Subject: Rolling tool cabinet for our workshops

Hello,

We supply independent garages and want a rolling tool cabinet with drawers, so that a mechanic has his hand tools beside the car. We expect to sell 1,500 a year and need a works cost below €280.

Each cabinet holds three sets of small tools, laid out singly and up to 60 mm tall, and two lots of bulkier gear up to 120 mm tall. The longest tool is 450 mm. Every drawer takes 25 kg and opens by at least 300 mm. The top takes 50 kg of parts spread over it. Spray cans up to 70 mm across and small parts, 4 kg in three separate lots, must be within reach with all drawers shut.

One key must lock all the drawers. People will brace themselves and tug at a locked drawer with 200 N, and nothing may bend or come off. They also lean on whatever they push the cabinet by, with up to 200 N downwards.

Most important, it must not fall on anybody. With any one drawer fully out and fully loaded, and everything else empty, it must stand with 70 N pressed down on that drawer's front edge.

It parks in a bay 900 mm wide, 600 mm deep and 930 mm high, wheels and keys included. Two people lift it into a van, so we want 45 kg at most when empty. Floors are cracked concrete, with oil, coolant and brake cleaner about.

Our service vans stock castors with an 80 x 60 mm hole pattern for M8, and 19 mm cam locks with 16 mm flats. Please use both patterns.

Regards,
Purchasing

---

**What has to fit**

Three sets of small tools and two lots of bulky gear make five drawers: three shallow ones above two deep ones, so that the weight sits low. I set the pitches at 82.5 and 152.5 mm. Above the floor and a 2 mm liner this leaves 67 mm to the rim in a shallow drawer and 137 mm in a deep one.

The bay sets the width. A tray projects 112 mm at one end, and a swivelling wheel reaches 16 mm past the body at the other, so an 800 mm body would need 928 mm. I take 660 mm, which leaves drawers about 508 mm clear inside, enough for the 450 mm tool. The body is 430 mm deep and 700 mm high and stands 135 mm off the floor.

I could rivet the slides straight to the outer walls and gain drawer width. But then rivets show on the painted side, and the stiffening behind the tray stands in the top drawer's way. So each side has an inner wall, lapped onto the front post at the edge of the opening, and the slides go there.

The slides are bought: 45 mm high, 350 mm long, full extension, rated 45 kg a pair. A loaded drawer weighs about 28.5 kg, and the 70 N press on it when open makes that about 35.6 kg, just over what the 35 kg grade allows. The next length, 400 mm, would run through the back wall: from the nose of the slide to the back there are 398 mm. The slides need 12.7 to 13.2 mm of side space. I draw 13.1 mm, and two 70 micron coats leave 12.96 mm. Laser-cut tabs and slots in floor and top stiffeners set the bay's width, so it does not depend on the welder.

**Keeping it on its wheels**

This is the hard requirement. The castor plates already stand almost against the front and rear flanges, so the stance cannot grow within this body. The worst case is a deep drawer out with 25 kg and the front swivel trailing inward. The tipping line then passes 155 mm ahead of the body's middle at the drawer's centre.

I estimate the empty cabinet at 51 kg with its centre 32 mm behind the middle. It holds back with 500 N x 187 mm = 94 N m. The load takes 245 N x 199 mm = 49 N m, and the drawer's own travel about 12 N m. That leaves 33 N m. The pull is 410 mm ahead of the line, so it takes 80 N to tip the cabinet.

Most of that reserve comes from the back wall, which I make from 2.66 mm steel. It weighs 625 x 685 x 2.66 mm x 7.85 g/cm³ = 8.9 kg and sits 368 mm behind the line. With the 1.9 mm sheet that the castor channels use, the figure falls to 58 N, and with 0.91 mm body sheet to about 29 N. Both fail the 70 N.

The alternative is an interlock that lets only one drawer open. It would not help here, since one drawer is already the case that I am sizing for, and it adds a mechanism to every drawer. A 300 mm stroke, the least the brief allows, would bring a thin back to about 70 N, but with nothing in hand, and 96 mm of each drawer would stay behind the cabinet's face. Six extra kilograms of plain sheet are the cheap answer under a €280 limit. They cost me the mass target.

**One key, five drawers**

Five separate locks would mean five keys or five matched cylinders. Instead, a cam lock in the top rail turns a 6 mm rod that runs back under the worktop. Its crank lifts a channel-shaped bar on the back wall by 12 mm. Each drawer has a flat hook under its floor that reaches through a window in the bar. With the bar down, the metal above the window overlaps the hook's barbs by 6 mm. With the bar up, the barbs clear it by 6 mm.

The crank runs in a closed slot, so the key drives the bar both ways. Unlocked, it stands upright at dead centre and the bar's weight cannot turn it back. The bar weighs about 0.65 kg, so the key needs 6.4 N x 12 mm = 0.08 N m plus friction.

**Top, tray and handle**

The worktop is 0.91 mm sheet on two hat-section stiffeners that rest on the inner walls. I take 540 N for the top. Spread evenly, each stiffener sees 270 N x 538 mm / 8 = 18 N m, and with a section modulus of about 380 mm³ at its rivet holes, the sheet above included, that is 48 MPa. An oil-resistant rubber mat lies between the side rims.

For pushing I could add a tube handle and a separate can holder. One piece does both for less: a 1.21 mm steel tray whose outer edge is rolled under as a grip. Two dividers make three compartments, and the opening behind the grip is about 88 mm wide. The fixed castors sit at this end, so the cabinet tracks when it is pushed along its width. A 200 N lean on the grip and 50 N of contents make 23 N m at the wall, about 190 N in each upper screw. A brace inside the wall takes the tray's heel.

**Drawer fronts**

Each front slopes forward into a lip, and an aluminium extrusion slides over the lip as a full-width pull. It stays flush with the cabinet's face and leaves 17 mm behind it for fingers. Six staked dimples per pull hold it, so there are no screws to work loose.

**What 1,500 a year allows**

Press dies for large panels would have to be paid off over too few cabinets. Body, tray and drawers are therefore laser-cut, folded on a press brake, welded and powder-coated. That asks for one bend radius per thickness, open corners and laps that a spot-welding gun can reach. The inner walls have windows for the gun and the powder.

The small pieces needed five or ten to a cabinet are different. At 7,500 a year the hooks and the ribs under the drawer floors earn a progressive die, and at 15,000 the pulls' end caps earn a mould. The lock's moving parts are zinc-plated and fitted after coating, so that powder does not fill their running play.

Slides, castors, lock, rivets and screws are bought. The castors are 140 mm high with 100 mm wheels for the cracked floors and carry 150 kg each. With every load aboard the cabinet weighs 51 + 125 + 55 + 5 = 236 kg. The usual rule for uneven floors counts on three castors, and three of an 80 kg grade would have only 4 kg left. If the shell rocks on two diagonal ones, each sees about 118 kg, so I take the 150 kg grade. A fully loaded cabinet must still be tested on such a floor.

**Putting it together**

The shell is welded upside down on its top: stiffeners, back and sides first, then the inner walls, the floor over their tabs, the bottom rail and the castor channels. After coating come the castors. The lock bar goes in through the drawer opening at a slant, followed by its guides, the lock and the rod. Then the slides are riveted in and the finished drawers run in from the bottom up. Tray, mat and key ring come last.

**Check against the brief**

- Tool sizes: met, with 67 and 137 mm of height and 508 mm of width.
- Opening: met, 350 mm. The rear 46 mm of the drawer stays behind the cabinet's face.
- 25 kg a drawer: within the slides' rating, also with the 70 N press on an open drawer, which brings them to about 35.6 kg of their 45 kg. The slides, the drawer floor and the riveted joints are to be tested under both loads.
- 50 kg spread on the top: met, at 48 MPa against the 140 MPa from which DC01 may yield. The same load on one spot in the middle of one stiffener could bend it.
- Cans and parts in three lots: met, with three compartments and an 88 mm opening for the 70 mm cans.
- One key: met, but every drawer must be shut first. One that stands more than 20 mm open stays unlocked, and cannot be closed until the key is turned back.
- 200 N lean: to be tested.
- 200 N tug: missed. Whether anything bends or comes off is to be tested with the cabinet held, because shut and empty it tips at 94 N m / 0.735 m = 128 N on the top pull. Nobody will hold it in use, so the front castors must go forward on arms ahead of the body, by at least 200 N x 735 mm / 500 N - 187 mm = 107 mm. That has nothing in hand, so the arms' length must be confirmed on the weighed cabinet.
- Tipping: not shown as drawn. On a level floor with the load centred in the drawer, I calculate 80 N on the middle of the pull and 77 N on its swivel end, against 70 N. A load centred about 12 mm further forward, or a floor that falls forward by about half a degree, uses up the margin. The castor arms would raise the 80 N to (33 N m + 745 N x 107 mm) / 303 mm = 372 N, and this is to be confirmed on a weighed cabinet.
- Bay: met as drawn, at 788 mm wide, about 505 mm deep with the swivels turned fore and aft, and 838 mm high with the tray empty. A can taller than 930 - 749 = 181 mm stands too high in it, so Purchasing must say how tall the cans are. Taller ones must be taken out for parking, or the tray must hang lower. The castor arms bring the depth to about 610 mm against 600 mm, so the rear pair must come in a little, and backward tipping has to be worked out with it.
- Mass: missed, 51 kg against 45 kg. The back wall accounts for it, and the tug needs its weight. Arms and interlock will add more. With the front pair on arms, the loaded cabinet's centre lies 283 mm behind it and the pairs stand 436 mm apart. The rear pair then bears 236 kg x 283 mm / 436 mm = 153 kg, or 77 kg a castor even on a level floor, which would leave an 80 kg grade almost nothing for a cracked one and is within the 150 kg grade. A question to Purchasing: may it be lifted with drawers taken out? The two deep ones save 7 kg, only 1 kg more than the excess as drawn, so some of the shallow ones, at nearly 3 kg each, must come out too.
- Castor and lock patterns: met, at 80 x 60 mm for M8 and 19 mm with 16 mm flats.
- Oil, coolant and brake cleaner: not shown. Brake cleaner can swell the NBR mat, and the tyres are specified only as rubber. Their grade must be settled with the castor maker, and mat, liners and coating tried in all three fluids.
- Cost: not costed. Folded panels and the tray as handle serve it; arms, interlock and stronger slides and castors add to it, so all of it must be priced against the €280 before release.

Three weak spots remain in stability. Two loaded drawers out together tip an otherwise empty cabinet, and nothing prevents that. On the castor arms two would stand, but four would leave only 147 N m - 4 x (245 N x 92 mm + 12 N m) = 9 N m, so the interlock must go in after all. How an open drawer blocks the other four has still to be worked out. With the loaded top drawer out, a steady outward pull of about 49 N tips it. A loaded top drawer thrown open against its stops may do so from roughly 0.5 m/s, an estimate still to be tested. Castors 107 mm further forward raise that pull by 745 N x 107 mm / 735 mm = 108 N, and the throw must be tested on them.

The model that follows has neither the castor arms nor the interlock yet, and it can't be released without them; the mass waits for Purchasing's answer.

design.py (build123d, millimetres) builds the pieces and their assembly, and ends with product, the parts list, where each made piece names the folder of its shop programs. Its other words: bodies: what moves as one, the first standing still; joins: how the copies of a body hold; joints: a tree, each at 0 in the pose drawn; loops: pins that close a linkage; rolls: how it runs on the floor; cables: drawn only; order: each copy with the way it comes from, and how far; show: about six seconds of the product at work; along: threaded on before the wire is fixed; in_place: wound, tied or threaded where it sits; carries: the load of its use; yearly: how many are made in a year; spec: the ratings, loads, sizes and flows of such a product. Part 1 of 2:

FILE: design.py
"""Rolling tool cabinet: five drawers on ball slides, a central key lock, a side tray and four casters."""
from math import atan2, cos, degrees, radians, tan

from build123d import *


# Sheet steel
THIN, SHEET, FIRM, STOUT, PLATE, HEAVY = 0.76, 0.91, 1.21, 1.52, 1.9, 2.66  # 22 to 12 gauge
BEND_R = {THIN: 1, SHEET: 1, FIRM: 1.2, STOUT: 1.5, PLATE: 2.5}
HEM, HEM_R = 6, {THIN: 0.5, SHEET: 0.5, FIRM: 0.7}
RELIEF = 2.5  # a fold stops this far short of an open corner
CORNER_GAP, NOTCH = 0.2, 3  # gap and relief of a closed corner
LAP, FLANGE = 15, 20  # weld laps
RIVET_D, RIVET_HOLE, COATED_HOLE = 4, 4.2, 4.3  # powder closes the larger hole to 4.16
TAB_W, TAB_L, TAB_SLOT = 14, 4, (SHEET + 0.2, 16)  # locating tabs

# Body
WIDTH, DEPTH, HEIGHT, BASE_Z = 660, 430, 700, 135
POST, BOTTOM_RAIL, TOP_RAIL, RIM_FLAT = 60, 70, 55, 40
POST_RETURN, RAIL_RETURN, SKIRT = 42, 22, 25
STIFFENER_Y, STIFFENER_W, STIFFENER_H = (-50, 120), 36, 12  # the rear one bears the lock rod close to its crank
SHALLOW, DEEP, GAP = 82.5, 152.5, 10
PITCHES = [SHALLOW] * 3 + [DEEP] * 2
OPEN_H = sum(PITCHES) + GAP
SIDE_X, FACE_Y = WIDTH / 2, DEPTH / 2
SEAM_X = SIDE_X - POST + RELIEF  # the rails butt against the posts here
BACK_W, BACK_T = 625, HEAVY  # the back's weight balances one open drawer with its full load
WALL_X, BACK_Y, FLOOR_Z = SIDE_X - POST - SHEET, FACE_Y - SHEET - BACK_T, BASE_Z + SKIRT  # the drawer bay
HEAD_Z = BASE_Z + BOTTOM_RAIL + OPEN_H
TOP_Z = HEAD_Z + TOP_RAIL
MAT_T, PAD_R = 4, 4

# Tray and cord hook
TRAY_W, TRAY_L, TRAY_H, TRAY_LOW, TRAY_FLAT, TRAY_Z, GRIP_W = 112, 350, 90, 55, 18, 748, 22
TRAY_SLOPE = degrees(atan2(TRAY_H - TRAY_LOW, TRAY_W - TRAY_FLAT))
DIVIDER_Y = (-TRAY_L / 6, TRAY_L / 6)
GRIP_R, GRIP_HEM, TRAY_FLANGE, BRACE_W = 3.5, 10, 25, 34
TRAY_BACK = 80  # its edge lies flat on the side wall, below the worktop's rim
LOW_SPAN, HIGH_SPAN, SCREW_LOW, SCREW_HIGH, TRAY_HOLE = 270, TRAY_L - TRAY_FLANGE, 13, 63, 7.5  # two pairs of M6
TRAY_SCREWS = [(side * span / 2, z) for span, z in ((LOW_SPAN, SCREW_LOW), (HIGH_SPAN, SCREW_HIGH)) for side in (-1, 1)]
EAR_R, EAR_CHIN, EAR_NECK, EAR_Z = 19, 15, 24, 727

# Drawers; a drawer's origin is the middle of the top edge of its front, on the inside
RECESS, FRONT_W, HOOD_ANGLE = 26, 532, 38
PULL_H, PULL_DROP, PULL_WALL, PULL_LIP, LABEL_SLOT = 20, 12.5, 1.2, 2.5, 1.8
CAP_L, CAP_END = 10, 1.5
LIP_L, GROOVE_D, PULL_WEB, PULL_PLAY, CAP_D = 10, 8, 2.4, 0.3, 8
PEG_HOLE, PEG_CORE, PEG_INSET, PEG_H, PEG_RAMP = 5, 2.6, 6.5, 0.8, 25
STAKES, STAKE_PITCH, STAKE_HOLE, STAKE_RISE, STAKE_H = 6, 100, 4, 4, 1  # dimples that fix the pull to the lip
PULL_L, TONGUE_Y = FRONT_W + 2 * PULL_PLAY, PULL_WALL + PULL_PLAY / 2
PAN_L, PAN_INSET, RIB_H, LINER_T = 370, 1, 7, 2
SLIDE_L, SLIDE_H, SLIDE_T = 350, 45, 13.1  # standard 45 mm ball slide, side space 12.7 to 13.2; the coats leave 12.96
RAIL_T, RACE, MIDDLE_H, INNER_H = 1.2, 4, 36, 27
OUTER_BALLS, INNER_BALLS = (6, MIDDLE_H / 2), (8.5, INNER_H / 2)
SLIDE_BACK, SLIDE_DROP, BUMPER_L, WINDOW_L = 2, 38, 4, 260
WALL_RIVETS, PAN_RIVETS = (35, 323), (51, 307)  # from the slide's nose
STAGE = SLIDE_L / 2  # the inner and the middle rail each run this far
PAN_X, PAN_Y = WALL_X - SLIDE_T, RECESS - FACE_Y
SLIDE_Y = PAN_Y + SLIDE_BACK
LIP_BACK = PULL_WALL + LABEL_SLOT + PULL_WEB  # from the face of the pull to the lip that carries it
DRAWER_Z = [HEAD_Z - GAP - sum(PITCHES[:i]) for i in range(len(PITCHES))]
PAN_Z = [z - pitch + GAP + PAN_INSET for z, pitch in zip(DRAWER_Z, PITCHES)]

# Lock; it stands unlocked, with the crank upright at dead centre and the bar raised
LOCK_DROP, BEZEL_D, BEZEL_H, PLUG_D = 25, 23, 4, 13
LOCK_D, LOCK_FLATS, LOCK_L, TAIL, KEY_TURN = 19, 16, 20, 7, 90  # standard 19 mm cam lock
STOP_WASHER_T, FORK_W, FORK_H, FORK_REACH = 1, 22, 16, 13
ROD_D, ROD_R, ROD_CHAMFER, ROD_HOLE, ROD_LOOP, CRANK, CRANK_PIN = 6, 9, 0.5, 6.4, 22, 12, 24
BRACKET_W, BRACKET_REACH, BRACKET_EDGE, BRACKET_RIVETS = 46, 16, 9, (-14, 14)
BAR_W, BAR_D, BAR_PLAY, BAR_HEAD, BAR_SLOT = 54, 22, 0.8, 9, 40
GUIDE_L, GUIDE_LIP, GUIDE_RIVETS = 550, 8, [(11, z) for z in (-260, 0, 260)]
ROD_SHIFT = FORK_W + ROD_D + 2  # the crank moves this far along its slot as the rod is hooked into the fork
BAR_X, GUIDE_X, GUIDE_Z = -ROD_SHIFT / 2, BAR_W / 2 + BAR_PLAY, HEAD_Z - OPEN_H / 2
BACK_RIVETS = [(BAR_X + side * (GUIDE_X + x), GUIDE_Z + z) for side in (-1, 1) for x, z in GUIDE_RIVETS]
HOOK_W, HOOK_NECK, BARB, BARB_L, HOOK_PLAY = 34, 26, 8.5, 16, 2.5
HOOK_FOOT, HOOK_PILOT, HOOK_CORNER = 50, 4, 0.8
LOCK_Z, BRACKET_Z = TOP_Z - LOCK_DROP, TOP_Z - SHEET - STIFFENER_H
FORK_Y, BAR_Y = LOCK_L + STOP_WASHER_T - FACE_Y, BACK_Y - BAR_PLAY - BAR_D
HOOK_REACH = BAR_Y + STOUT + HOOK_PLAY - PAN_Y - PAN_L  # from the pan's back to the barbs
KEY_T, KEY_W, KEY_BLADE, KEY_EYE, KEY_HOLE = 2, 7, 18, 24, 4.5
RING_R, RING_WIRE, TAG_Z = 10, 1.2, 710
RING_X, RING_Y = -RING_R * cos(radians(45)), -FACE_Y - BEZEL_H - KEY_EYE
RING_Z = LOCK_Z + RING_X
SPARE_Z = RING_Z - RING_R - (KEY_HOLE - RING_WIRE) / 2 + 0.1

# Casters
CASTER_X, CASTER_Y, TRAIL = 264, 170, 32
WHEEL_R, TREAD, DISC_R, CASTER_T, LEGS_OUT, CROWN_Z = 50, 27, 33, 2.5, 40, 124
LEG_RIB_W, LEG_RIB_H = 18, 1.5
CASTER_H, AXLE_D, KINGPIN_D, PEDAL_CAM, PEDAL_TURN = 140, 10, 14, 3, 25
CHANNEL_W, CHANNEL_WINDOW, CHANNEL_Y = 126, (80, 230), -BACK_T / 2  # centred between the bottom's front and rear flanges
CASTER_HOLES, CASTER_HOLE = [(x, y) for x in (-40, 40) for y in (-30, 30)], 9  # standard 80 x 60 plate for M8
CASTERS = [(x, CHANNEL_Y + y) for x in (-CASTER_X, CASTER_X) for y in (-CASTER_Y, CASTER_Y)]  # the fixed pair first
AXLES = [(x + TRAIL if x > 0 else x, y, WHEEL_R) for x, y in CASTERS]
PLAY = 0.05  # inside the bought units

# Washers by thread: bore, outside, thickness
FLAT = {4: (4.3, 12, 1), 6: (6.4, 18, 1.6), 8: (8.4, 16, 1.6)}
SPRING = {4: (4.1, 7.6, 0.9), 6: (6.1, 11.8, 1.6), 8: (8.1, 14.8, 2)}  # drawn pressed flat and without their split

LOW = (Align.CENTER, Align.CENTER, Align.MIN)
HIGH = (Align.CENTER, Align.CENTER, Align.MAX)


# Sheet-metal features

def fold(axis, points, start, end, t=SHEET):
    """A folded strip along an axis. The points are the corners of one face, with the metal to their left."""
    plane = {"x": Plane.YZ.offset(start), "y": Plane.XZ.offset(-end), "z": Plane.XY.offset(start)}[axis]
    points = [Vector(p) for p in points]
    legs = [(b - a).normalized() for a, b in zip(points, points[1:])]
    with BuildPart() as strip:
        with BuildSketch(plane):
            with BuildLine():
                for depth in (Vector(), Vector(0, 0, t)):
                    pen = points[0] + depth.cross(legs[0])
                    for corner, a, b in zip(points[1:], legs, legs[1:]):
                        setback = (BEND_R[t] + (t if a.cross(b).Z > 0 else 0)) * tan(radians(a.get_angle(b)) / 2)
                        bend = corner - a * setback + depth.cross(a)
                        Line(pen, bend)
                        pen = corner + b * setback + depth.cross(b)
                        TangentArc(bend, pen, tangent=a)
                    Line(pen, points[-1] + depth.cross(legs[-1]))
                for i in (0, -1):
                    Line(points[i], points[i] + depth.cross(legs[i]))
            make_face()
        extrude(amount=end - start, dir=plane.z_dir)
    return strip.part


def hem(length, t=SHEET, depth=HEM, radius=None):
    """An open hem along y, its crown on z = 0. The wall lies from x = -t to 0, the turned leg beyond it."""
    radius = radius or HEM_R[t]
    with BuildPart() as edge:
        with BuildSketch(Plane.XZ), Locations((radius, -depth)):
            SlotOverall(2 * depth, 2 * (radius + t), rotation=90)
            SlotOverall(2 * (depth - t), 2 * radius, rotation=90, mode=Mode.SUBTRACT)
            Rectangle(depth, 2 * depth, align=(Align.CENTER, Align.MAX), mode=Mode.SUBTRACT)
        extrude(amount=length / 2, both=True)
    return edge.part


def both_sides(points):
    """A half section and its mirror image."""
    return points + [(-u, v) for u, v in reversed(points)]


def hat(length, height, t):
    """A stiffener along x, its web on z = 0 and its weld laps on top."""
    half = STIFFENER_W / 2
    return fold("x", both_sides([(half + LAP, height), (half, height), (half, t)]), -length / 2, length / 2, t)


# Body

def make_right_side():
    """The side wall with its front post, its rear flange and the raised rim of the worktop."""
    seam, inside = RELIEF - POST, FACE_Y - SHEET - CORNER_GAP
    wall = [(0, -FACE_Y), (0, FACE_Y), (seam, FACE_Y)]
    rim = [(-RIM_FLAT, HEIGHT), (seam, TOP_Z - BASE_Z + SHEET)]
    with BuildPart() as side:
        add(fold("z", [(seam, -FACE_Y), *wall], 0, HEIGHT - RELIEF))
        add(fold("z", [(-POST, POST_RETURN - FACE_Y), (-POST, -FACE_Y), *wall], BOTTOM_RAIL, BOTTOM_RAIL + OPEN_H))
        with BuildSketch(Plane.XZ.offset(FACE_Y - SHEET), Plane.XZ.offset(-FACE_Y)), Locations((-NOTCH, HEIGHT)):
            Rectangle(-seam - NOTCH, RELIEF, align=Align.MAX)
        extrude(amount=SHEET)
        with BuildSketch(Plane.XZ):
            Polygon(*rim, (seam, HEIGHT), align=None)
        extrude(amount=FACE_Y, both=True, mode=Mode.SUBTRACT)
        add(fold("y", [(0, HEIGHT - LAP), (0, HEIGHT), *rim], NOTCH - FACE_Y, FACE_Y - NOTCH))
        add(fold("y", [(-NOTCH, HEIGHT), *rim], -inside, inside))
    return side.part


def make_left_side():
    with BuildPart() as side:
        add(make_right_side().mirror(Plane.YZ))
        with BuildSketch(Plane.YZ), Locations((0, TRAY_Z - BASE_Z)), Locations(*TRAY_SCREWS):
            Circle(TRAY_HOLE / 2)
        extrude(amount=SHEET, mode=Mode.SUBTRACT)
    return side.part


def make_tray_brace():
    """A channel inside the left wall that takes the tray's heel and its lower screws."""
    half = BRACE_W / 2
    with BuildPart() as brace:
        add(fold("y", [(LAP, half), (0, half), (0, -half), (LAP, -half)], RELIEF - FACE_Y, FACE_Y - RELIEF))
        with Locations(Plane.YZ), GridLocations(LOW_SPAN, 0, 2, 1):
            Hole(TRAY_HOLE / 2)
    return brace.part


def make_right_inner_wall():
    """It carries the slides. Its tabs set the bay's width in floor and stiffeners; its windows admit welding gun and powder."""
    length, height = BACK_Y - SLIDE_Y, BRACKET_Z - FLOOR_Z
    (front, rear), slides = WALL_RIVETS, [z - SLIDE_DROP - FLOOR_Z for z in DRAWER_Z]
    with BuildPart() as wall:
        add(fold("z", [(SHEET, 0), (SHEET, length), (-FLANGE, length)], RELIEF, height))
        add(fold("y", [(-FLANGE, 0), (SHEET, 0), (SHEET, LAP)], front + TAB_W, rear - TAB_W))
        with BuildSketch(Plane.YZ), Locations((front, 0), (rear, 0), *[(y - SLIDE_Y, height) for y in STIFFENER_Y]):
            RectangleRounded(TAB_W, 2 * TAB_L, 1)
        extrude(amount=SHEET)
        with BuildSketch(Plane.YZ):
            with Locations(*[(y, z) for z in slides for y in WALL_RIVETS]):
                Circle(COATED_HOLE / 2)
            for z, pitch in [(slides[0] + SHALLOW, SHALLOW), *zip(slides, PITCHES)]:
                with Locations(((front + rear) / 2, z - pitch / 2)):
                    RectangleRounded(WINDOW_L, pitch - SLIDE_H, 10)
        extrude(amount=SHEET, mode=Mode.SUBTRACT)
    return wall.part


def make_left_inner_wall():
    return make_right_inner_wall().mirror(Plane.YZ)


def make_back():
    with BuildPart() as back:
        Box(BACK_W, BACK_T, TOP_Z - RELIEF - BASE_Z, align=(Align.CENTER, Align.MIN, Align.MIN))
        with Locations(Plane.XZ), Locations(*[(x, z - BASE_Z) for x, z in BACK_RIVETS]):
            Hole(COATED_HOLE / 2)
    return back.part


def lock_section(play=0):
    """The double D of a standard cam lock."""
    with BuildSketch() as section:
        Circle((LOCK_D + play) / 2)
        Rectangle(LOCK_FLATS + play, 2 * LOCK_D, mode=Mode.INTERSECT)
    return section.sketch


def make_top():
    """The worktop; its front flange is the top rail, and its left flange takes the tray's upper screws."""
    rail, x = [(-FACE_Y, 0), (-FACE_Y, -TOP_RAIL), (RAIL_RETURN - FACE_Y, -TOP_RAIL)], SIDE_X - SHEET
    with BuildPart() as top:
        add(fold("x", [(FACE_Y, -SKIRT), (FACE_Y, 0), *rail], -SEAM_X, SEAM_X))
        add(fold("y", both_sides([(x, -SKIRT), (x, 0)]), RELIEF - FACE_Y, FACE_Y - RELIEF))
        with BuildSketch(Plane.YZ.offset(-x)), Locations((0, TRAY_Z + SCREW_HIGH - TOP_Z)), GridLocations(HIGH_SPAN, 0, 2, 1):
            Circle(TRAY_HOLE / 2)
        extrude(amount=SHEET, mode=Mode.SUBTRACT)
        with BuildSketch(Plane.XZ.offset(FACE_Y)), Locations((0, -LOCK_DROP)):
            add(lock_section(play=0.4))
        extrude(amount=-SHEET, mode=Mode.SUBTRACT)
    return top.part


def make_top_stiffener():
    with BuildPart() as stiffener:
        add(hat(WIDTH - 4 * RELIEF, STIFFENER_H, SHEET))
        with Locations(*[(x, 0) for x in BRACKET_RIVETS]):
            Hole(COATED_HOLE / 2)
        with GridLocations(2 * WALL_X + SHEET, 0, 2, 1):
            Box(*TAB_SLOT, SHEET, align=LOW, mode=Mode.SUBTRACT)
    return stiffener.part


def make_bottom():
    x, front = SIDE_X - SHEET, SHEET - FACE_Y
    with BuildPart() as bottom:
        add(fold("x", [(BACK_Y, 0), (BACK_Y, SKIRT), (front, SKIRT), (front, 0)], RELIEF - x, x - RELIEF))
        add(fold("y", both_sides([(x, 0), (x, SKIRT)]), front + RELIEF, BACK_Y - RELIEF))
        with Locations(*[(0, SLIDE_Y + y, SKIRT) for y in WALL_RIVETS]), GridLocations(2 * WALL_X + SHEET, 0, 2, 1):
            Box(*TAB_SLOT, SHEET, align=HIGH, mode=Mode.SUBTRACT)
    return bottom.part


def make_bottom_rail():
    return fold("x", [(RAIL_RETURN, BOTTOM_RAIL), (0, BOTTOM_RAIL), (0, 0)], -SEAM_X, SEAM_X)


def make_caster_channel():
    """Its inner leg is spot-welded under the floor; its outer heel and its ends are stitched to the bottom's flanges from below."""
    outer, height = SIDE_X - 2 * SHEET - CASTER_X, FLOOR_Z - SHEET - PLATE - CASTER_H
    inner, half = outer - CHANNEL_W, BACK_Y - SHEET - CORNER_GAP - CHANNEL_Y
    trough = [(inner, 0), (outer, 0), (outer, height)]
    with BuildPart() as channel:
        add(fold("y", [(inner, height - NOTCH), *trough], -half, half, PLATE))
        add(fold("y", [(inner - FLANGE, height), (inner, height), *trough], NOTCH - half, half - NOTCH, PLATE))
        with Locations((0, -CASTER_Y), (0, CASTER_Y)), Locations(*CASTER_HOLES):
            Hole(CASTER_HOLE / 2)
        with BuildSketch():
            RectangleRounded(*CHANNEL_WINDOW, FLANGE)
        extrude(amount=PLATE, mode=Mode.SUBTRACT)
    return channel.part


def make_cord_hook():
    """A rounded ear on the rear flange; a cord loop hangs in the nick between it and the side."""
    with BuildPart() as ear:
        with BuildSketch(Plane.XZ) as outline:
            with BuildLine():
                Polyline((-EAR_R, 0), (-EAR_R, -EAR_CHIN), (EAR_R, -EAR_CHIN), (EAR_R, 0))
                CenterArc((0, 0), EAR_R, 0, 180)
            make_face()
            fillet(outline.vertices().group_by(Axis.Y)[0], 6)
            with Locations((0, -EAR_CHIN)):
                RectangleRounded(EAR_R + POST - NOTCH, EAR_NECK, 2, align=Align.MIN)  # weld tab
        extrude(amount=-HEAVY)
    return ear.part


def pad(width, depth, thickness):
    with BuildPart() as sheet:
        with BuildSketch():
            RectangleRounded(width, depth, PAD_R)
        extrude(amount=thickness)
    return sheet.part


def make_mat():
    return pad(WIDTH - 2 * POST, DEPTH - 2 * RELIEF, MAT_T)


# Tray

def on_slope(x):
    return x, TRAY_LOW + (x + TRAY_W) * tan(radians(TRAY_SLOPE))


def cheek(outer, inner, t):
    """A cheek or divider between two values of x, from y = -t to 0. Behind the grip its top is hemmed toward +y."""
    rim = [Vector(x, 0, z) for x, z in (on_slope(GRIP_W - TRAY_W), on_slope(-TRAY_FLAT), (inner, TRAY_H))]
    with BuildPart() as plate:
        with BuildSketch(Plane.XZ):
            Polygon((inner, NOTCH), (inner, TRAY_H), on_slope(-TRAY_FLAT), on_slope(outer), (outer, NOTCH), align=None)
        extrude(amount=t)
        for a, b in zip(rim, rim[1:]):
            with Locations(Plane((a + b) / 2, x_dir=(0, 1, 0), z_dir=(b - a).cross(Vector(0, 1, 0)))):
                Box(HEM, (b - a).length, 2 * NOTCH, mode=Mode.SUBTRACT)  # reliefs at the hem's ends
                add(hem(round((b - a).length) - NOTCH, t))
    return plate.part


def make_tray():
    """The side tray. It hangs by the flanges of its cheeks; its outer wall turns in and is rolled under as the push handle."""
    half = TRAY_L / 2
    inside, back = half - FIRM - CORNER_GAP, half - TRAY_FLANGE - CORNER_GAP
    clear = inside - FIRM - 2 * HEM_R[FIRM]  # the punch for the outer wall passes between the cheeks' hems
    with BuildPart() as tray:
        with Locations((0, FIRM - half)):
            add(cheek(-TRAY_W, -NOTCH, FIRM))
        add(fold("z", [(-LAP, -half), (0, -half), (0, TRAY_FLANGE - half)], NOTCH, TRAY_BACK, FIRM))
        mirror(about=Plane.XZ)
        add(fold("y", [(-TRAY_W, LAP), (-TRAY_W, 0), (-LAP, 0)], -clear, clear, FIRM))
        add(fold("y", [(-LAP, 0), (0, 0), (0, TRAY_BACK)], -back, back, FIRM))
        add(fold("x", both_sides([(-half, LAP), (-half, 0)]), RELIEF - TRAY_W, -NOTCH, FIRM))
        add(fold("y", [on_slope(GRIP_W - GRIP_HEM - TRAY_W), on_slope(-TRAY_W), (-TRAY_W, NOTCH)], -inside, inside, FIRM))
        with Locations(Location((-TRAY_W, 0, TRAY_LOW), (0, 90 - TRAY_SLOPE, 0))), Locations((FIRM, 0, GRIP_W)):
            add(hem(2 * inside, FIRM, GRIP_HEM, GRIP_R))
        with BuildSketch(Plane.YZ), Locations(*TRAY_SCREWS):
            Circle(TRAY_HOLE / 2)
        extrude(amount=-FIRM, mode=Mode.SUBTRACT)
    return tray.part


def make_tray_divider():
    """A Z in plan, notched under the grip."""
    outer, face = FIRM + SHEET - TRAY_W, -SHEET / 2
    with BuildPart() as divider:
        add(fold("z", [(outer, -LAP), (outer, face), (-FIRM, face), (-FIRM, LAP)], NOTCH, TRAY_LOW - 3 * RELIEF))
        with Locations((0, -face)):
            add(cheek(GRIP_W + FIRM - TRAY_W, -FIRM - RELIEF, SHEET))
    return divider.part

# Drawers

def pan(pitch):
    """Floor, hemmed sides and back from one blank, with laps for the front and spot-welded tabs round the rear corners."""
    floor, wall, tab_y = GAP + PAN_INSET - pitch, -PAN_INSET - HEM, PAN_L + CORNER_GAP + THIN
    back_x, lap_x = PAN_X - RELIEF, PAN_X - LAP - 1
    with BuildPart() as box:
        add(fold("y", [(0, floor), (PAN_X, floor), (PAN_X, wall)], RELIEF, PAN_L - RELIEF, THIN))
        add(fold("z", [(PAN_X - LAP, 0), (PAN_X, 0), (PAN_X, tab_y), (PAN_X - LAP, tab_y)], floor + RELIEF, wall - 1, THIN))
        with Locations((PAN_X, PAN_L / 2, -PAN_INSET)):
            add(hem(PAN_L - 2 * RELIEF, THIN))
        with Locations(Plane.YZ), Locations(*[(SLIDE_BACK + y, -SLIDE_DROP) for y in PAN_RIVETS]):
            Hole(COATED_HOLE / 2)
        mirror(about=Plane.YZ)
        add(fold("x", [(0, floor + FLANGE), (0, floor), (PAN_L / 2, floor)], -lap_x, lap_x, THIN))
        add(fold("x", [(PAN_L / 2, floor), (PAN_L, floor), (PAN_L, wall)], -back_x, back_x, THIN))
        with Locations(Location((0, PAN_L, -PAN_INSET), (0, 0, 90))):
            add(hem(2 * back_x, THIN))
        with Locations((BAR_X, PAN_L - HOOK_FOOT / 2)):
            Hole(HOOK_PILOT / 2)  # a jig pin sets the lock hook here
    return box.part


def make_shallow_pan():
    return pan(SHALLOW)


def make_deep_pan():
    return pan(DEEP)

def make_pan_rib():
    """It keeps a loaded floor from sagging onto the drawer below."""
    return hat(2 * (PAN_X - RELIEF), RIB_H, THIN)


def make_liner():
    return pad(2 * round(PAN_X - NOTCH), PAN_L - 2 * NOTCH, LINER_T)


def drawer_front(pitch):
    """Hemmed at the foot, with a hood that slopes forward to the lip for the pull."""
    foot, lip, knee = GAP - pitch, LIP_BACK - RECESS, -PULL_DROP - PULL_LIP
    crest = knee - lip * tan(radians(HOOD_ANGLE))
    with BuildPart() as panel:
        add(fold("x", [(0, foot + HEM), (0, crest), (lip, knee), (lip, knee - LIP_L)], -FRONT_W / 2, FRONT_W / 2))
        with Locations(Location((0, -SHEET, foot), (180, 0, 90))):
            add(hem(FRONT_W))
        with BuildSketch(Plane.XZ.offset(-lip)), Locations((0, knee - LIP_L + STAKE_RISE)), GridLocations(STAKE_PITCH, 0, STAKES, 1):
            Circle(STAKE_HOLE / 2)
        extrude(amount=-SHEET, mode=Mode.SUBTRACT)
    return panel.part


def make_shallow_front():
    return drawer_front(SHALLOW)


def make_deep_front():
    return drawer_front(DEEP)


def pull_blank():
    """A label channel in front; behind it a deep groove takes the front's lip, and a ledge lies on the hood."""
    half, groove = PULL_H / 2, SHEET + 2 * PULL_PLAY
    seat = half - PULL_LIP - LIP_L - PULL_PLAY
    ledge = LIP_BACK + (PULL_LIP - PULL_WALL) / tan(radians(HOOD_ANGLE))
    with BuildPart() as pull:
        with BuildSketch(Plane.YZ):
            Rectangle(LIP_BACK, PULL_H, align=(Align.MIN, Align.CENTER))
            Rectangle(2 * PULL_WALL, PULL_H - 2 * PULL_LIP, mode=Mode.SUBTRACT)
            with Locations((PULL_WALL + LABEL_SLOT / 2, 0)):
                Rectangle(LABEL_SLOT, PULL_H - 2 * PULL_WALL, mode=Mode.SUBTRACT)
            with Locations((0, half - PULL_WALL)):
                Rectangle(ledge, PULL_WALL, align=Align.MIN)
            with Locations((LIP_BACK, seat - PULL_WALL)):
                Rectangle(groove + PULL_WALL, GROOVE_D + PULL_WALL, align=Align.MIN)
                with Locations((0, PULL_WALL)):
                    Rectangle(groove, GROOVE_D, align=Align.MIN, mode=Mode.SUBTRACT)
            offset(amount=-0.4, kind=Kind.INTERSECTION)
            offset(amount=0.4)  # rounds the outer corners
        extrude(amount=PULL_L / 2, both=True)
        with Locations(Plane.XZ), GridLocations(PULL_L - 2 * PEG_INSET, 0, 2, 1):
            Hole(PEG_HOLE / 2)
    return pull.part


def make_pull():
    """As staked from behind: each dimple seats in a hole of the lip and presses the lip against the groove's front wall."""
    gap, flank = 2 * PULL_PLAY, 2
    dimple = (STAKE_HOLE / 2 + flank * gap, STAKE_HOLE / 2 - flank * (STAKE_H - gap), STAKE_H)
    y, z = LIP_BACK + SHEET + gap, PULL_H / 2 - PULL_LIP - LIP_L + STAKE_RISE
    with BuildPart() as pull:
        add(pull_blank())
        for face, mode in ((y, Mode.ADD), (y + PULL_WALL, Mode.SUBTRACT)):
            with Locations(Plane.XZ.offset(-face)), Locations((0, z)), GridLocations(STAKE_PITCH, 0, STAKES, 1):
                Cone(*dimple, align=LOW, mode=mode)
    return pull.part


def make_pull_cap():
    """Its tongue bows in the label channel until the ramped peg snaps in; its end wall covers the ends of pull and lip."""
    tongue = LABEL_SLOT - PULL_PLAY
    peg = Vector(-PEG_INSET, TONGUE_Y + tongue)
    with BuildPart() as cap:
        with Locations(peg):
            Cylinder(PEG_HOLE / 2 - PULL_PLAY, 2 * PEG_H, rotation=(90, 0, 0))
            Cylinder(PEG_CORE / 2, 2 * PEG_H, rotation=(90, 0, 0), mode=Mode.SUBTRACT)  # cored against sink
        split(bisect_by=Plane(peg + (0, PEG_H), z_dir=(tan(radians(PEG_RAMP)), -1, 0)))
        with BuildSketch(Plane.XZ.offset(-TONGUE_Y)) as end, Locations((CAP_END / 2, 0)):
            Rectangle(CAP_END, PULL_H)
        extrude(amount=TONGUE_Y, taper=1)
        extrude(end.sketch, TONGUE_Y - CAP_D, taper=1)
        with Locations((CAP_END / 2, TONGUE_Y, 0)):
            Box(CAP_L + CAP_END / 2, tongue, PULL_H - 2 * PULL_WALL - PULL_PLAY, align=(Align.MAX, Align.MIN, Align.CENTER))
        chamfer(cap.edges().filter_by(Axis.Y).group_by(Axis.X)[0], 0.6)
    return cap.part


def rail(web, way, height, depth, holes, hole_d):
    """A rail of a slide: a channel along y, the back of its web at x = web, its races reaching `way` from there."""
    with BuildPart() as channel:
        with BuildSketch(Plane.XZ), Locations((web + way * depth / 2, 0)):
            RectangleRounded(depth, height, 1)
            with Locations((way * RAIL_T, 0)):
                Rectangle(depth, height - 2 * RACE, mode=Mode.SUBTRACT)
        extrude(amount=-SLIDE_L)
        with Locations(Plane.YZ), Locations(*[(y, 0) for y in holes]):
            Hole(hole_d / 2)
    return channel.part


def ball_rows(x, z, play=0):  # the caged balls as two beads
    with BuildPart() as rows:
        with BuildSketch(Plane.XZ), Locations((x, z), (x, -z)):
            Circle(1.5 + play)
        extrude(amount=-SLIDE_L)
    return rows.part


def make_outer_rail():
    with BuildPart() as outer:
        add(rail(0, 1, SLIDE_H, 9, WALL_RIVETS, RIVET_HOLE))
        add(ball_rows(*OUTER_BALLS, PLAY), mode=Mode.SUBTRACT)
        with Locations((0, SLIDE_L, 0)):  # the rubber bumper and its hold-shut detent as a plain block
            Box(SLIDE_T - 1, BUMPER_L, MIDDLE_H, align=(Align.MIN, Align.MIN, Align.CENTER))
    return outer.part


def make_middle_rail():
    with BuildPart() as middle:
        add(rail(3, 1, MIDDLE_H, 8.5, WALL_RIVETS, 3 * RIVET_D))
        add(ball_rows(*OUTER_BALLS))
        add(ball_rows(*INNER_BALLS, PLAY), mode=Mode.SUBTRACT)
    return middle.part


def make_inner_rail():
    with BuildPart() as inner:
        add(rail(SLIDE_T, -1, INNER_H, 7, PAN_RIVETS, RIVET_HOLE))
        add(ball_rows(*INNER_BALLS))
    return inner.part


# Central lock

def make_lock_hook():
    """A strip that lies flat under the pan's floor; behind the pan two barbs are folded up from its edges."""
    with BuildPart() as hook:
        add(fold("y", both_sides([(-HOOK_W / 2, BARB), (-HOOK_W / 2, -STOUT)]), HOOK_REACH, HOOK_REACH + BARB_L, STOUT))
        fillet(hook.edges().filter_by(Axis.X).group_by(Axis.Z)[-1], HOOK_CORNER)
        with Locations((0, -HOOK_FOOT)):
            Box(HOOK_NECK, HOOK_FOOT + HOOK_REACH, STOUT, align=(Align.CENTER, Align.MIN, Align.MAX))
        fillet(hook.edges().filter_by(Axis.Z).group_by(Axis.Z)[0].group_by(Axis.Y)[1], HOOK_CORNER)
        with Locations((0, -HOOK_FOOT / 2)):
            Hole(HOOK_PILOT / 2)
    return hook.part


def make_lock_bar():
    """A channel with a window for each hook. The crank runs in its slot, so the key drives it both ways and holds it down."""
    with BuildPart() as bar:
        add(fold("z", both_sides([(-BAR_W / 2, BAR_D), (-BAR_W / 2, 0)]), FLOOR_Z + LAP - LOCK_Z, BAR_HEAD, STOUT))
        with BuildSketch(Plane.XZ):
            with Locations((0, (ROD_D - ROD_HOLE) / 2)):
                SlotOverall(BAR_SLOT, ROD_HOLE)
            with Locations(*[(0, z + HOOK_PLAY - LOCK_Z) for z in PAN_Z]):
                RectangleRounded(HOOK_W + 2 * HOOK_PLAY, STOUT + CRANK + 3 * HOOK_PLAY, 1, align=(Align.CENTER, Align.MAX))
        extrude(amount=-STOUT, mode=Mode.SUBTRACT)
    return bar.part


def make_bar_guide():
    """A Z section riveted to the coated back; its lip laps the edge of the lock bar."""
    depth = BAR_D + 2 * BAR_PLAY
    with BuildPart() as guide:
        add(fold("z", [(FLANGE, 0), (0, 0), (0, -depth), (-GUIDE_LIP, -depth)], -GUIDE_L / 2, GUIDE_L / 2, STOUT))
        with Locations(Plane.XZ), Locations(*GUIDE_RIVETS):
            Hole(RIVET_HOLE / 2)
    return guide.part


def rod_route():
    """The corners of the lock rod: the leg through the fork, the loop, the shaft and the crank."""
    leg, pin = FORK_Y + FORK_REACH, BAR_Y - CRANK_PIN / 2
    loop = leg + 3 * ROD_R
    return [(FORK_W / 2 + ROD_D, leg), (-ROD_LOOP, leg), (-ROD_LOOP, loop), (0, loop + ROD_LOOP),
            (0, pin - CRANK / tan(radians(30))), (0, pin, CRANK), (0, pin + CRANK_PIN, CRANK)]


def make_lock_rod():
    with BuildPart() as rod:
        with BuildLine():
            FilletPolyline(rod_route(), radius=ROD_R)
        with BuildSketch(Plane(rod_route()[0], z_dir=(1, 0, 0))):
            Circle(ROD_D / 2)
        sweep()
        chamfer(rod.faces().filter_by(GeomType.PLANE).edges(), ROD_CHAMFER)
    return rod.part


def make_rod_bracket():
    top = BRACKET_Z - LOCK_Z
    with BuildPart() as bracket:
        add(fold("x", [(BRACKET_REACH, -BRACKET_EDGE), (BRACKET_REACH, top), (-BRACKET_EDGE, top)], -BRACKET_W / 2, BRACKET_W / 2, STOUT))
        with Locations(*[(x, 0, top) for x in BRACKET_RIVETS]):
            Hole(RIVET_HOLE / 2)
        with Locations(Plane.XZ):
            Hole(ROD_HOLE / 2)
    return bracket.part


def make_drive_fork():
    with BuildPart() as fork:
        add(fold("z", both_sides([(-FORK_W / 2, FORK_REACH + FORK_H / 2), (-FORK_W / 2, 0)]), -FORK_H / 2, FORK_H / 2, STOUT))
        with BuildSketch(Plane.XZ):
            Rectangle(TAIL + 0.2, TAIL + 0.2)  # the cam lock's square tail
        extrude(amount=-STOUT, mode=Mode.SUBTRACT)
        with Locations(Plane.YZ), Locations((FORK_REACH, 0)):
            Hole(ROD_HOLE / 2)
    return fork.part


def make_lock_barrel():
    with BuildPart() as barrel:
        Cylinder(BEZEL_D / 2, BEZEL_H, align=LOW)
        fillet(barrel.edges().sort_by(Axis.Z)[-1], 2.5)
        extrude(lock_section(), -LOCK_L)
        Hole(PLUG_D / 2 + PLAY)
    return barrel.part


def make_lock_plug():  # without its wafers and stop lugs
    with BuildPart() as plug:
        with Locations((0, 0, -LOCK_L - STOP_WASHER_T)):
            Cylinder(PLUG_D / 2, STOP_WASHER_T + LOCK_L + BEZEL_H, align=LOW)
            Cylinder(PLUG_D / 2 + 1, STOP_WASHER_T - PLAY, align=LOW)  # stop washer
            Box(TAIL, TAIL, STOUT - 0.2, align=HIGH)
            Hole(2, 6)  # M4
        with Locations((0, 0, BEZEL_H)):
            Box(KEY_W + 2 * PLAY, KEY_T + 2 * PLAY, KEY_BLADE, align=HIGH, mode=Mode.SUBTRACT)
    return plug.part


def make_key():
    """Its eye is the origin; the blade points along y."""
    with BuildPart() as key:
        with BuildSketch():
            with Locations((0, 5)):
                RectangleRounded(23, 22, 8)
            Rectangle(KEY_W + 3, KEY_EYE, align=(Align.CENTER, Align.MIN))
            RectangleRounded(KEY_W, KEY_EYE + KEY_BLADE, 2, align=(Align.CENTER, Align.MIN))
            with Locations((KEY_W / 2, KEY_EYE + KEY_BLADE / 2)), GridLocations(0, 4, 1, 3):
                RegularPolygon(1.5, 4, mode=Mode.SUBTRACT)  # bitting
            Circle(KEY_HOLE / 2, mode=Mode.SUBTRACT)
        extrude(amount=KEY_T / 2, both=True)
    return key.part


def make_key_ring():  # the split ring as one closed turn
    with BuildPart() as ring:
        Torus(RING_R, RING_WIRE / 2, rotation=(90, 0, 0))
    return ring.part


def make_key_tag():  # a soft sleeve drawn flat
    with BuildPart() as tag:
        with BuildSketch(Plane.XZ) as outline:
            Polygon((0, 9), (-18, -4), (-15, -50), (-3, -104), (24, -104), (19, -50), (17, -4), align=None)
            fillet(outline.vertices(), 3)
            Circle(2, mode=Mode.SUBTRACT)
        extrude(amount=0.4, both=True)
    return tag.part


# Casters; the origin is on the floor under the middle of the plate

def caster_plate():
    with BuildPart() as plate:
        with BuildSketch(Plane.XY.offset(CASTER_H)):
            RectangleRounded(104, 80, 9)
            with Locations(*CASTER_HOLES):
                Circle(CASTER_HOLE / 2, mode=Mode.SUBTRACT)
        extrude(amount=-CASTER_T)
    return plate.part


def caster_fork(trail, nut_gap, *rows):  # fork, axle bolt and lock nut as one piece
    """A pressed fork with a rib down each bulged leg, and its axle bolt. A row is z, length, width and corner radius."""
    axle = Plane((trail, 0, WHEEL_R), x_dir=(1, 0, 0), z_dir=(0, -1, 0))
    with BuildPart() as fork:
        for z, _, width, _ in rows:
            with BuildSketch(Plane.XY.offset(z)):
                RectangleRounded(LEG_RIB_W, width + 2 * LEG_RIB_H, CASTER_T)
        with BuildSketch(Plane.XY.offset(WHEEL_R)), Locations((trail, 0)):
            RectangleRounded(LEG_RIB_W, LEGS_OUT, CASTER_T)
        loft(ruled=True)
        for wall, mode in ((0, Mode.ADD), (CASTER_T, Mode.SUBTRACT)):
            for z, length, width, corner in rows:
                with BuildSketch(Plane.XY.offset(z - wall)):
                    RectangleRounded(length - 2 * wall, width - 2 * wall, corner - wall)
            with BuildSketch(Plane.XY.offset(WHEEL_R)), Locations((trail, 0)):
                RectangleRounded(34 - 2 * wall, LEGS_OUT - 2 * wall, 6 - wall)
            loft(ruled=True, mode=mode)
        with Locations(axle):
            Cylinder(15, LEGS_OUT + 1)
            Cylinder(WHEEL_R + 9, LEGS_OUT - 2 * CASTER_T, mode=Mode.SUBTRACT)
            Cylinder(AXLE_D / 2, LEGS_OUT + 12)
        with Locations(axle.offset(LEGS_OUT / 2), (-axle).offset(LEGS_OUT / 2 + nut_gap)):
            add(hexagon(16, 6.5))
    return fork.part


def make_fixed_fork():
    with BuildPart() as fork:
        add(caster_plate())
        add(caster_fork(0, 0, (CASTER_H - CASTER_T, 72, 50, 12), (104, 68, 48, 12)))
    return fork.part


def make_swivel_plate():
    with BuildPart() as plate:
        add(caster_plate())
        with Locations((0, 0, CASTER_H)):
            Cylinder(28, CASTER_H - CROWN_Z - PLAY, align=HIGH)
        with Locations((0, 0, CROWN_Z - CASTER_T - PLAY)):  # kingpin and lower race
            Cylinder(KINGPIN_D / 2 - PLAY, 2 * CASTER_T, align=LOW)
            Cylinder(KINGPIN_D, CASTER_T, align=HIGH)
    return plate.part


def make_swivel_fork():
    with BuildPart() as fork:
        add(caster_fork(TRAIL, PEDAL_CAM + CASTER_T + PLAY, (CROWN_Z, 70, 58, 22)))
        with Locations((0, 0, CROWN_Z)):
            Hole(KINGPIN_D / 2, CASTER_T)
    return fork.part


def make_brake_pedal():
    """A rocker on the axle."""
    with BuildPart() as pedal:
        with BuildSketch(Plane.XZ):
            Circle(13)  # without the face cam that presses the leg against the hub
            Rectangle(64, 12)
            Circle(AXLE_D / 2 + PLAY, mode=Mode.SUBTRACT)
        extrude(amount=-CASTER_T)
        with Locations((0, 7, 6)), GridLocations(48, 0, 2, 1):
            Box(16, 14, CASTER_T, align=HIGH)
    return pedal.part


def make_tyre():
    with BuildPart() as tyre:
        with BuildSketch() as section:
            with Locations((DISC_R, 0)):
                Rectangle(WHEEL_R - DISC_R, TREAD, align=(Align.MIN, Align.CENTER))
            fillet(section.vertices().group_by(Axis.X)[-1], 7)
        revolve(axis=Axis.Y)
    return tyre.part


def make_wheel_centre():  # solid, and without its roller bearing
    """Two dished discs with rolled rims."""
    hub, rim = LEGS_OUT / 2 - CASTER_T - 0.2, TREAD / 2 + 0.5
    half = [(AXLE_D / 2 + PLAY, hub), (12, hub), (22, rim - 1), (27, rim - 5), (DISC_R - 3, rim), (DISC_R, rim)]
    with BuildPart() as centre:
        with BuildSketch() as section:
            Polygon(*[(r, -y) for r, y in half], *reversed(half), align=None)
            fillet(section.vertices().filter_by(lambda v: v.X > DISC_R / 2), 1.5)
        revolve(axis=Axis.Y)
    return centre.part


# Fasteners

def hexagon(flats, height, bore=0):
    with BuildPart() as prism:
        with BuildSketch():
            RegularPolygon(flats / 2, 6, major_radius=False)
        extrude(amount=height)
        if bore:
            Hole(bore / 2)
    return prism.part


def washer(bore, outside, thickness):
    with BuildPart() as ring:
        Cylinder(outside / 2, thickness, align=LOW)
        Hole(bore / 2)
    return ring.part


def button_screw(thread, length, head_d, head_h, socket):
    with BuildPart() as screw:
        Cylinder(head_d / 2, head_h, align=LOW)
        fillet(screw.edges().sort_by(Axis.Z)[-1], head_h - 0.5)
        Cylinder(thread / 2, length, align=HIGH)
        with Locations((0, 0, head_h - socket / 2)):
            add(hexagon(socket, head_h), mode=Mode.SUBTRACT)
    return screw.part


def weld_nut(thread, flats, height, flange_d, flange_t):
    with BuildPart() as nut:
        add(hexagon(flats, height, thread))
        add(washer(thread, flange_d, flange_t))
    return nut.part


def make_caster_bolt():
    with BuildPart() as bolt:
        add(hexagon(13, 5.3))
        Cylinder(4, 20, align=HIGH)
    return bolt.part


def blind_rivet(grip):
    with BuildPart() as rivet:
        Cone(RIVET_D, 2.5, 1.3, align=LOW)
        Cylinder(RIVET_D / 2, grip, align=HIGH)
        with Locations((0, 0, -grip)):
            Cone(RIVET_D / 2, 3, 3.5, align=HIGH)
    return rivet.part


if __name__ == "__main__":
    stiffener, channel, guide, divider = make_top_stiffener(), make_caster_channel(), make_bar_guide(), make_tray_divider()
    shallow_pan, deep_pan, shallow_front, deep_front = make_shallow_pan(), make_deep_pan(), make_shallow_front(), make_deep_front()
    rib, liner, pull, cap, hook = make_pan_rib(), make_liner(), make_pull(), make_pull_cap(), make_lock_hook()
    outer_rail, middle_rail, inner_rail = make_outer_rail(), make_middle_rail(), make_inner_rail()
    bracket, key = make_rod_bracket(), make_key()
    fixed_fork, swivel_plate, swivel_fork = make_fixed_fork(), make_swivel_plate(), make_swivel_fork()
    tyre, centre, pedal, bolt = make_tyre(), make_wheel_centre(), make_brake_pedal(), make_caster_bolt()
    flat, spring = ({thread: washer(*size) for thread, size in sizes.items()} for sizes in (FLAT, SPRING))
    caster_nut, tray_nut, tray_screw = weld_nut(8, 13, 10, 22.5, 2.5), weld_nut(6, 10, 7, 18.5, 2), button_screw(6, 16, 10.5, 3.3, 4)
    wall_rivet, pan_rivet = blind_rivet(RAIL_T + SHEET), blind_rivet(RAIL_T + THIN)
    bracket_rivet, guide_rivet = blind_rivet(STOUT + SHEET), blind_rivet(BACK_T + STOUT)

    stiffeners = [Location((0, y, BRACKET_Z)) for y in STIFFENER_Y]
    tray = Location((-SIDE_X, 0, TRAY_Z))
    tray_seats = [tray * Location((-FIRM, y, z), (0, -90, 0)) for y, z in TRAY_SCREWS]
    drawers = [Location((0, PAN_Y, z)) for z in DRAWER_Z]
    floors = [Location((0, PAN_Y + PAN_L / 2, z)) for z in PAN_Z]
    pulls = [d * Location((0, -RECESS, -PULL_DROP - PULL_H / 2)) for d in drawers]
    slides = [d * Location((x, SLIDE_BACK, -SLIDE_DROP), (0, a, 0)) for d in drawers for x, a in ((-WALL_X, 0), (WALL_X, 180))]
    lock = Location((0, -FACE_Y, LOCK_Z), (90, 0, 0))
    tail = Location((0, FORK_Y + STOUT, LOCK_Z), (-90, 0, 0))
    casters = [Location((x, y, 0)) for x, y in CASTERS]
    bolt_holes = [c * Location((x, y, CASTER_H)) for c in casters for x, y in CASTER_HOLES]
    seats = [h * Location((0, 0, -CASTER_T), (180, 0, 0)) for h in bolt_holes]
    on_flat = {thread: Location((0, 0, FLAT[thread][2])) for thread in FLAT}
    on_spring = {thread: on_flat[thread] * Location((0, 0, SPRING[thread][2])) for thread in SPRING}

    assembly = Compound(children=[
        Location((0, 0, BASE_Z)) * make_bottom(),  # Bottom-1
        Location((-SIDE_X, 0, BASE_Z)) * make_left_side(),  # Left side-1

        Location((SIDE_X, 0, BASE_Z)) * make_right_side(),  # Right side-1
        Location((-WALL_X, SLIDE_Y, FLOOR_Z)) * make_left_inner_wall(),  # Left inner wall-1
        Location((WALL_X, SLIDE_Y, FLOOR_Z)) * make_right_inner_wall(),  # Right inner wall-1
        Location((0, BACK_Y, BASE_Z)) * make_back(),  # Back-1
        Location((0, 0, TOP_Z)) * make_top(),  # Top-1
        Location((0, -FACE_Y, BASE_Z)) * make_bottom_rail(),  # Bottom rail-1
        *[s * stiffener for s in stiffeners],  # Top stiffener
        *[Location((x, CHANNEL_Y, CASTER_H), (0, 0, a)) * channel for x, a in ((-CASTER_X, 180), (CASTER_X, 0))],  # Caster channel
        Location((-SIDE_X - EAR_R, FACE_Y, EAR_Z)) * make_cord_hook(),  # Cord hook-1

        Location((0, 0, TOP_Z)) * make_mat(),  # Mat-1
        tray * make_tray(),  # Tray-1
        *[tray * Location((0, y, 0)) * divider for y in DIVIDER_Y],  # Tray divider
        tray * Location((SHEET, 0, SCREW_LOW)) * make_tray_brace(),  # Tray brace-1
        *[tray * Location((2 * SHEET, y, z), (0, 90, 0)) * tray_nut for y, z in TRAY_SCREWS],  # Tray nut
        *[s * flat[6] for s in tray_seats],  # Tray washer
        *[s * on_flat[6] * spring[6] for s in tray_seats],  # Tray spring washer
        *[s * on_spring[6] * tray_screw for s in tray_seats],  # Tray screw
        *[d * shallow_pan for d in drawers[:3]],  # Shallow pan
        *[d * deep_pan for d in drawers[3:]],  # Deep pan
        *[d * shallow_front for d in drawers[:3]],  # Shallow front
        *[d * deep_front for d in drawers[3:]],  # Deep front
        *[f * Location((0, 0, -RIB_H)) * rib for f in floors],  # Pan rib
        *[f * Location((0, 0, THIN)) * liner for f in floors],  # Liner
        *[f * Location((BAR_X, PAN_L / 2, 0)) * hook for f in floors],  # Lock hook
        *[p * pull for p in pulls],  # Pull
        *[p * Rotation(0, a, 0) * Location((PULL_L / 2, 0, 0)) * cap for p in pulls for a in (180, 0)],  # Pull cap
        *[s * outer_rail for s in slides],  # Outer rail
        *[s * middle_rail for s in slides],  # Middle rail
        *[s * inner_rail for s in slides],  # Inner rail
        *[s * Location((RAIL_T, y, 0), (0, 90, 0)) * wall_rivet for s in slides for y in WALL_RIVETS],  # Wall rivet
        *[s * Location((SLIDE_T + THIN, y, 0), (0, 90, 0)) * pan_rivet for s in slides for y in PAN_RIVETS],  # Pan rivet
        lock * make_lock_barrel(),  # Lock barrel-1
        lock * make_lock_plug(),  # Lock plug-1
        lock * Location((0, 0, -SHEET), (180, 0, 0)) * hexagon(22, 4, LOCK_D),  # Lock nut-1
        Location((0, FORK_Y, LOCK_Z)) * make_drive_fork(),  # Drive fork-1
        tail * flat[4],  # Fork washer-1
        tail * on_flat[4] * spring[4],  # Fork spring washer-1
        tail * on_spring[4] * button_screw(4, 8, 7.6, 2.2, 2.5),  # Fork screw-1
        Location((0, 0, LOCK_Z)) * make_lock_rod(),  # Lock rod-1
        *[s * Location((0, 0, LOCK_Z - BRACKET_Z)) * bracket for s in stiffeners],  # Rod bracket
        *[s * Location((x, 0, -STOUT), (180, 0, 0)) * bracket_rivet for s in stiffeners for x in BRACKET_RIVETS],  # Bracket rivet
        Location((BAR_X, BAR_Y, LOCK_Z + CRANK)) * make_lock_bar(),  # Lock bar-1
        *[Location((BAR_X + s * GUIDE_X, BACK_Y, GUIDE_Z), (0, a, 0)) * guide for s, a in ((-1, 180), (1, 0))],  # Bar guide
        *[Location((x, BACK_Y + BACK_T, z), (-90, 0, 0)) * guide_rivet for x, z in BACK_RIVETS],  # Guide rivet
        Location((0, RING_Y, LOCK_Z)) * key,  # Key-1
        Location((RING_X, RING_Y, SPARE_Z), (-90, 90, 0)) * key,  # Spare key-1
        Location((RING_X, RING_Y, RING_Z)) * make_key_ring(),  # Key ring-1
        Location((RING_X, RING_Y, TAG_Z)) * make_key_tag(),  # Key tag-1
        *[c * fixed_fork for c in casters[:2]],  # Fixed fork
        *[c * swivel_plate for c in casters[2:]],  # Swivel plate
        *[c * swivel_fork for c in casters[2:]],  # Swivel fork
        *[Location(a) * Location((0, LEGS_OUT / 2 + PEDAL_CAM, 0)) * pedal for a in AXLES[2:]],  # Brake pedal
        *[Location(a) * centre for a in AXLES],  # Wheel centre
        *[Location(a) * tyre for a in AXLES],  # Tyre
        *[h * Location((0, 0, PLATE)) * caster_nut for h in bolt_holes],  # Caster nut
        *[s * flat[8] for s in seats],  # Flat washer
        *[s * on_flat[8] * spring[8] for s in seats],  # Spring washer
        *[s * on_spring[8] * bolt for s in seats],  # Caster bolt
    ])


def copies(piece, count, batch=1):
    """The names of the first, second, ... batch of `count` copies."""
    return [f"{piece}-{(batch - 1) * count + n + 1}" for n in range(count)]


def made(names, material, finish, **more):
    return {name: {"folder": name.lower().replace(" ", "_"), "material": material, "finish": finish, **more} for name in names}


def bought(name, finish="zinc steel", material="steel", **more):
    return {"bought": name, "finish": finish, "material": material, **more}


def threads(male, d, pitch, start, end):
    return [{"male": male, "d": d, "pitch": pitch, "from": [0, 0, start], "to": [0, 0, end]}]


def joint(kind, body, on, at, axis, **more):
    return {"name": body, "type": kind, "on": on, "moves": body, "at": at, "axis": axis, **more}


def put(names, *path, **more):
    return {"put": names, "path": list(path), **more}


def group(name, first, *steps):
    return {"group": name, "steps": [{"put": [first]}, *steps]}


SLIDE = "ball-bearing drawer slide 45 x 350, full extension, 45 kg a pair, with stops, hold-shut detent and release lever"
LOCK = "cam lock 19 x 20 with key, 90 degree stops, key free at both"
CASTER = "castor set 100 mm, 140 high, 150 kg each, two fixed and two swivel with side brake"
RIVET = "blind rivet ISO15979 4x6"
PANS = copies("Shallow pan", 3) + copies("Deep pan", 2)
DRAWERS = list(zip(range(1, 6), PANS, copies("Shallow front", 3) + copies("Deep front", 2)))
FORK_SET = ["Drive fork-1", "Fork washer-1", "Fork spring washer-1", "Fork screw-1"]
SIDES, WALLS = ["Left side-1", "Right side-1"], ["Left inner wall-1", "Right inner wall-1"]
LEFT, RIGHT, FRONT, REAR, DOWN, UP = [-100, 0, 0], [100, 0, 0], [0, -DEPTH - 50, 0], [0, 100, 0], [0, 0, -160], [0, 0, 160]

product = {
    "name": "Rolling tool cabinet with five drawers",
    "yearly": 1500,
    "pieces": {
        **made(["Bottom", "Left side", "Right side", "Left inner wall", "Right inner wall", "Back", "Top", "Bottom rail", "Top stiffener",
                "Caster channel", "Tray", "Tray divider", "Tray brace"], "steel DC01", "#bc1c18 paint"),
        **made(["Cord hook"], "mild steel S235", "#bc1c18 paint"),
        **made(["Shallow pan", "Deep pan", "Shallow front", "Deep front", "Pan rib", "Lock hook"], "steel DC01", "#141414 paint"),
        **made(["Drive fork", "Rod bracket", "Lock bar", "Bar guide"], "steel DC01", "zinc steel"),
        **made(["Lock rod"], "mild steel S235", "zinc steel"),
        **made(["Pull"], "aluminium 6063-T6", "aluminium", set=True),
        **made(["Pull cap"], "PP", "black plastic"),
        **made(["Mat"], "rubber NBR", "black rubber"),
        **made(["Liner"], "foam", "black foam"),
        "Outer rail": bought(SLIDE, grams=170),
        "Middle rail": bought(SLIDE, grams=130),
        "Inner rail": bought(SLIDE, grams=90),
        "Wall rivet": bought(RIVET, set=True),
        "Pan rivet": bought(RIVET, set=True),
        "Bracket rivet": bought(RIVET, set=True),
        "Guide rivet": bought("blind rivet ISO15979 4x8", set=True),
        "Lock barrel": bought(LOCK, "chrome", "zinc", threads=threads(True, LOCK_D, 1, 0, -LOCK_L)),
        "Lock plug": bought(LOCK, "chrome", "zinc", threads=threads(False, 4, 0.7, -LOCK_L - 2.3, 5 - LOCK_L)),
        "Key": bought(LOCK, "nickel", "brass"),
        "Lock nut": bought("cam lock nut M19x1", threads=threads(False, LOCK_D, 1, 0, 4)),
        "Fork washer": bought("large washer ISO7093 M4"),
        "Fork spring washer": bought("spring lock washer DIN127 M4"),
        "Fork screw": {"bought": "ISO7380 M4x8"},
        "Spare key": bought("cut key for the cam lock", "nickel", "brass"),
        "Key ring": bought("split key ring 20", "nickel"),
        "Key tag": bought("clear key tag sleeve 35 x 110", "clear", "PVC"),
        "Fixed fork": bought(CASTER, grams=300),
        "Swivel plate": bought(CASTER, grams=200),
        "Swivel fork": bought(CASTER, grams=220),
        "Brake pedal": bought(CASTER),
        "Wheel centre": bought(CASTER, grams=130),
        "Tyre": bought(CASTER, "black rubber", "rubber"),
        "Caster nut": bought("flanged weld nut ISO21670 M8", "steel", threads=threads(False, 8, 1.25, 0, 10)),
        "Caster bolt": {"bought": "ISO4017 M8x20"},
        "Flat washer": {"bought": "ISO7089 M8"},
        "Spring washer": bought("spring lock washer DIN127 M8"),
        "Tray nut": bought("flanged weld nut ISO21670 M6", "steel", threads=threads(False, 6, 1, 0, 7)),
        "Tray washer": bought("large washer ISO7093 M6"),
        "Tray spring washer": bought("spring lock washer DIN127 M6"),
        "Tray screw": {"bought": "ISO7380 M6x16"},
    },
    "bodies": {
        "cabinet": ["Bottom-1"],
        "lock": ["Lock plug-1", *FORK_SET, "Lock rod-1"],
        "key": ["Key-1"],
        "bunch": ["Key ring-1", "Spare key-1"],
        "tag": ["Key tag-1"],
        "bar": ["Lock bar-1"],
        **{f"{side} rail {n}": [name] for n, *_ in DRAWERS for side, name in zip(("left", "right"), copies("Middle rail", 2, n))},
        **{f"drawer {n}": [box, panel, f"Pan rib-{n}", f"Pull-{n}", f"Lock hook-{n}", f"Liner-{n}", *copies("Pull cap", 2, n),
                           *copies("Inner rail", 2, n), *copies("Pan rivet", 4, n)] for n, box, panel in DRAWERS},
        **{f"swivel {n}": [f"Swivel fork-{n}"] for n in (1, 2)},
        **{f"brake {n}": [f"Brake pedal-{n}"] for n in (1, 2)},
        **{f"wheel {n}": [f"Wheel centre-{n}", f"Tyre-{n}"] for n in (1, 2, 3, 4)},
    },
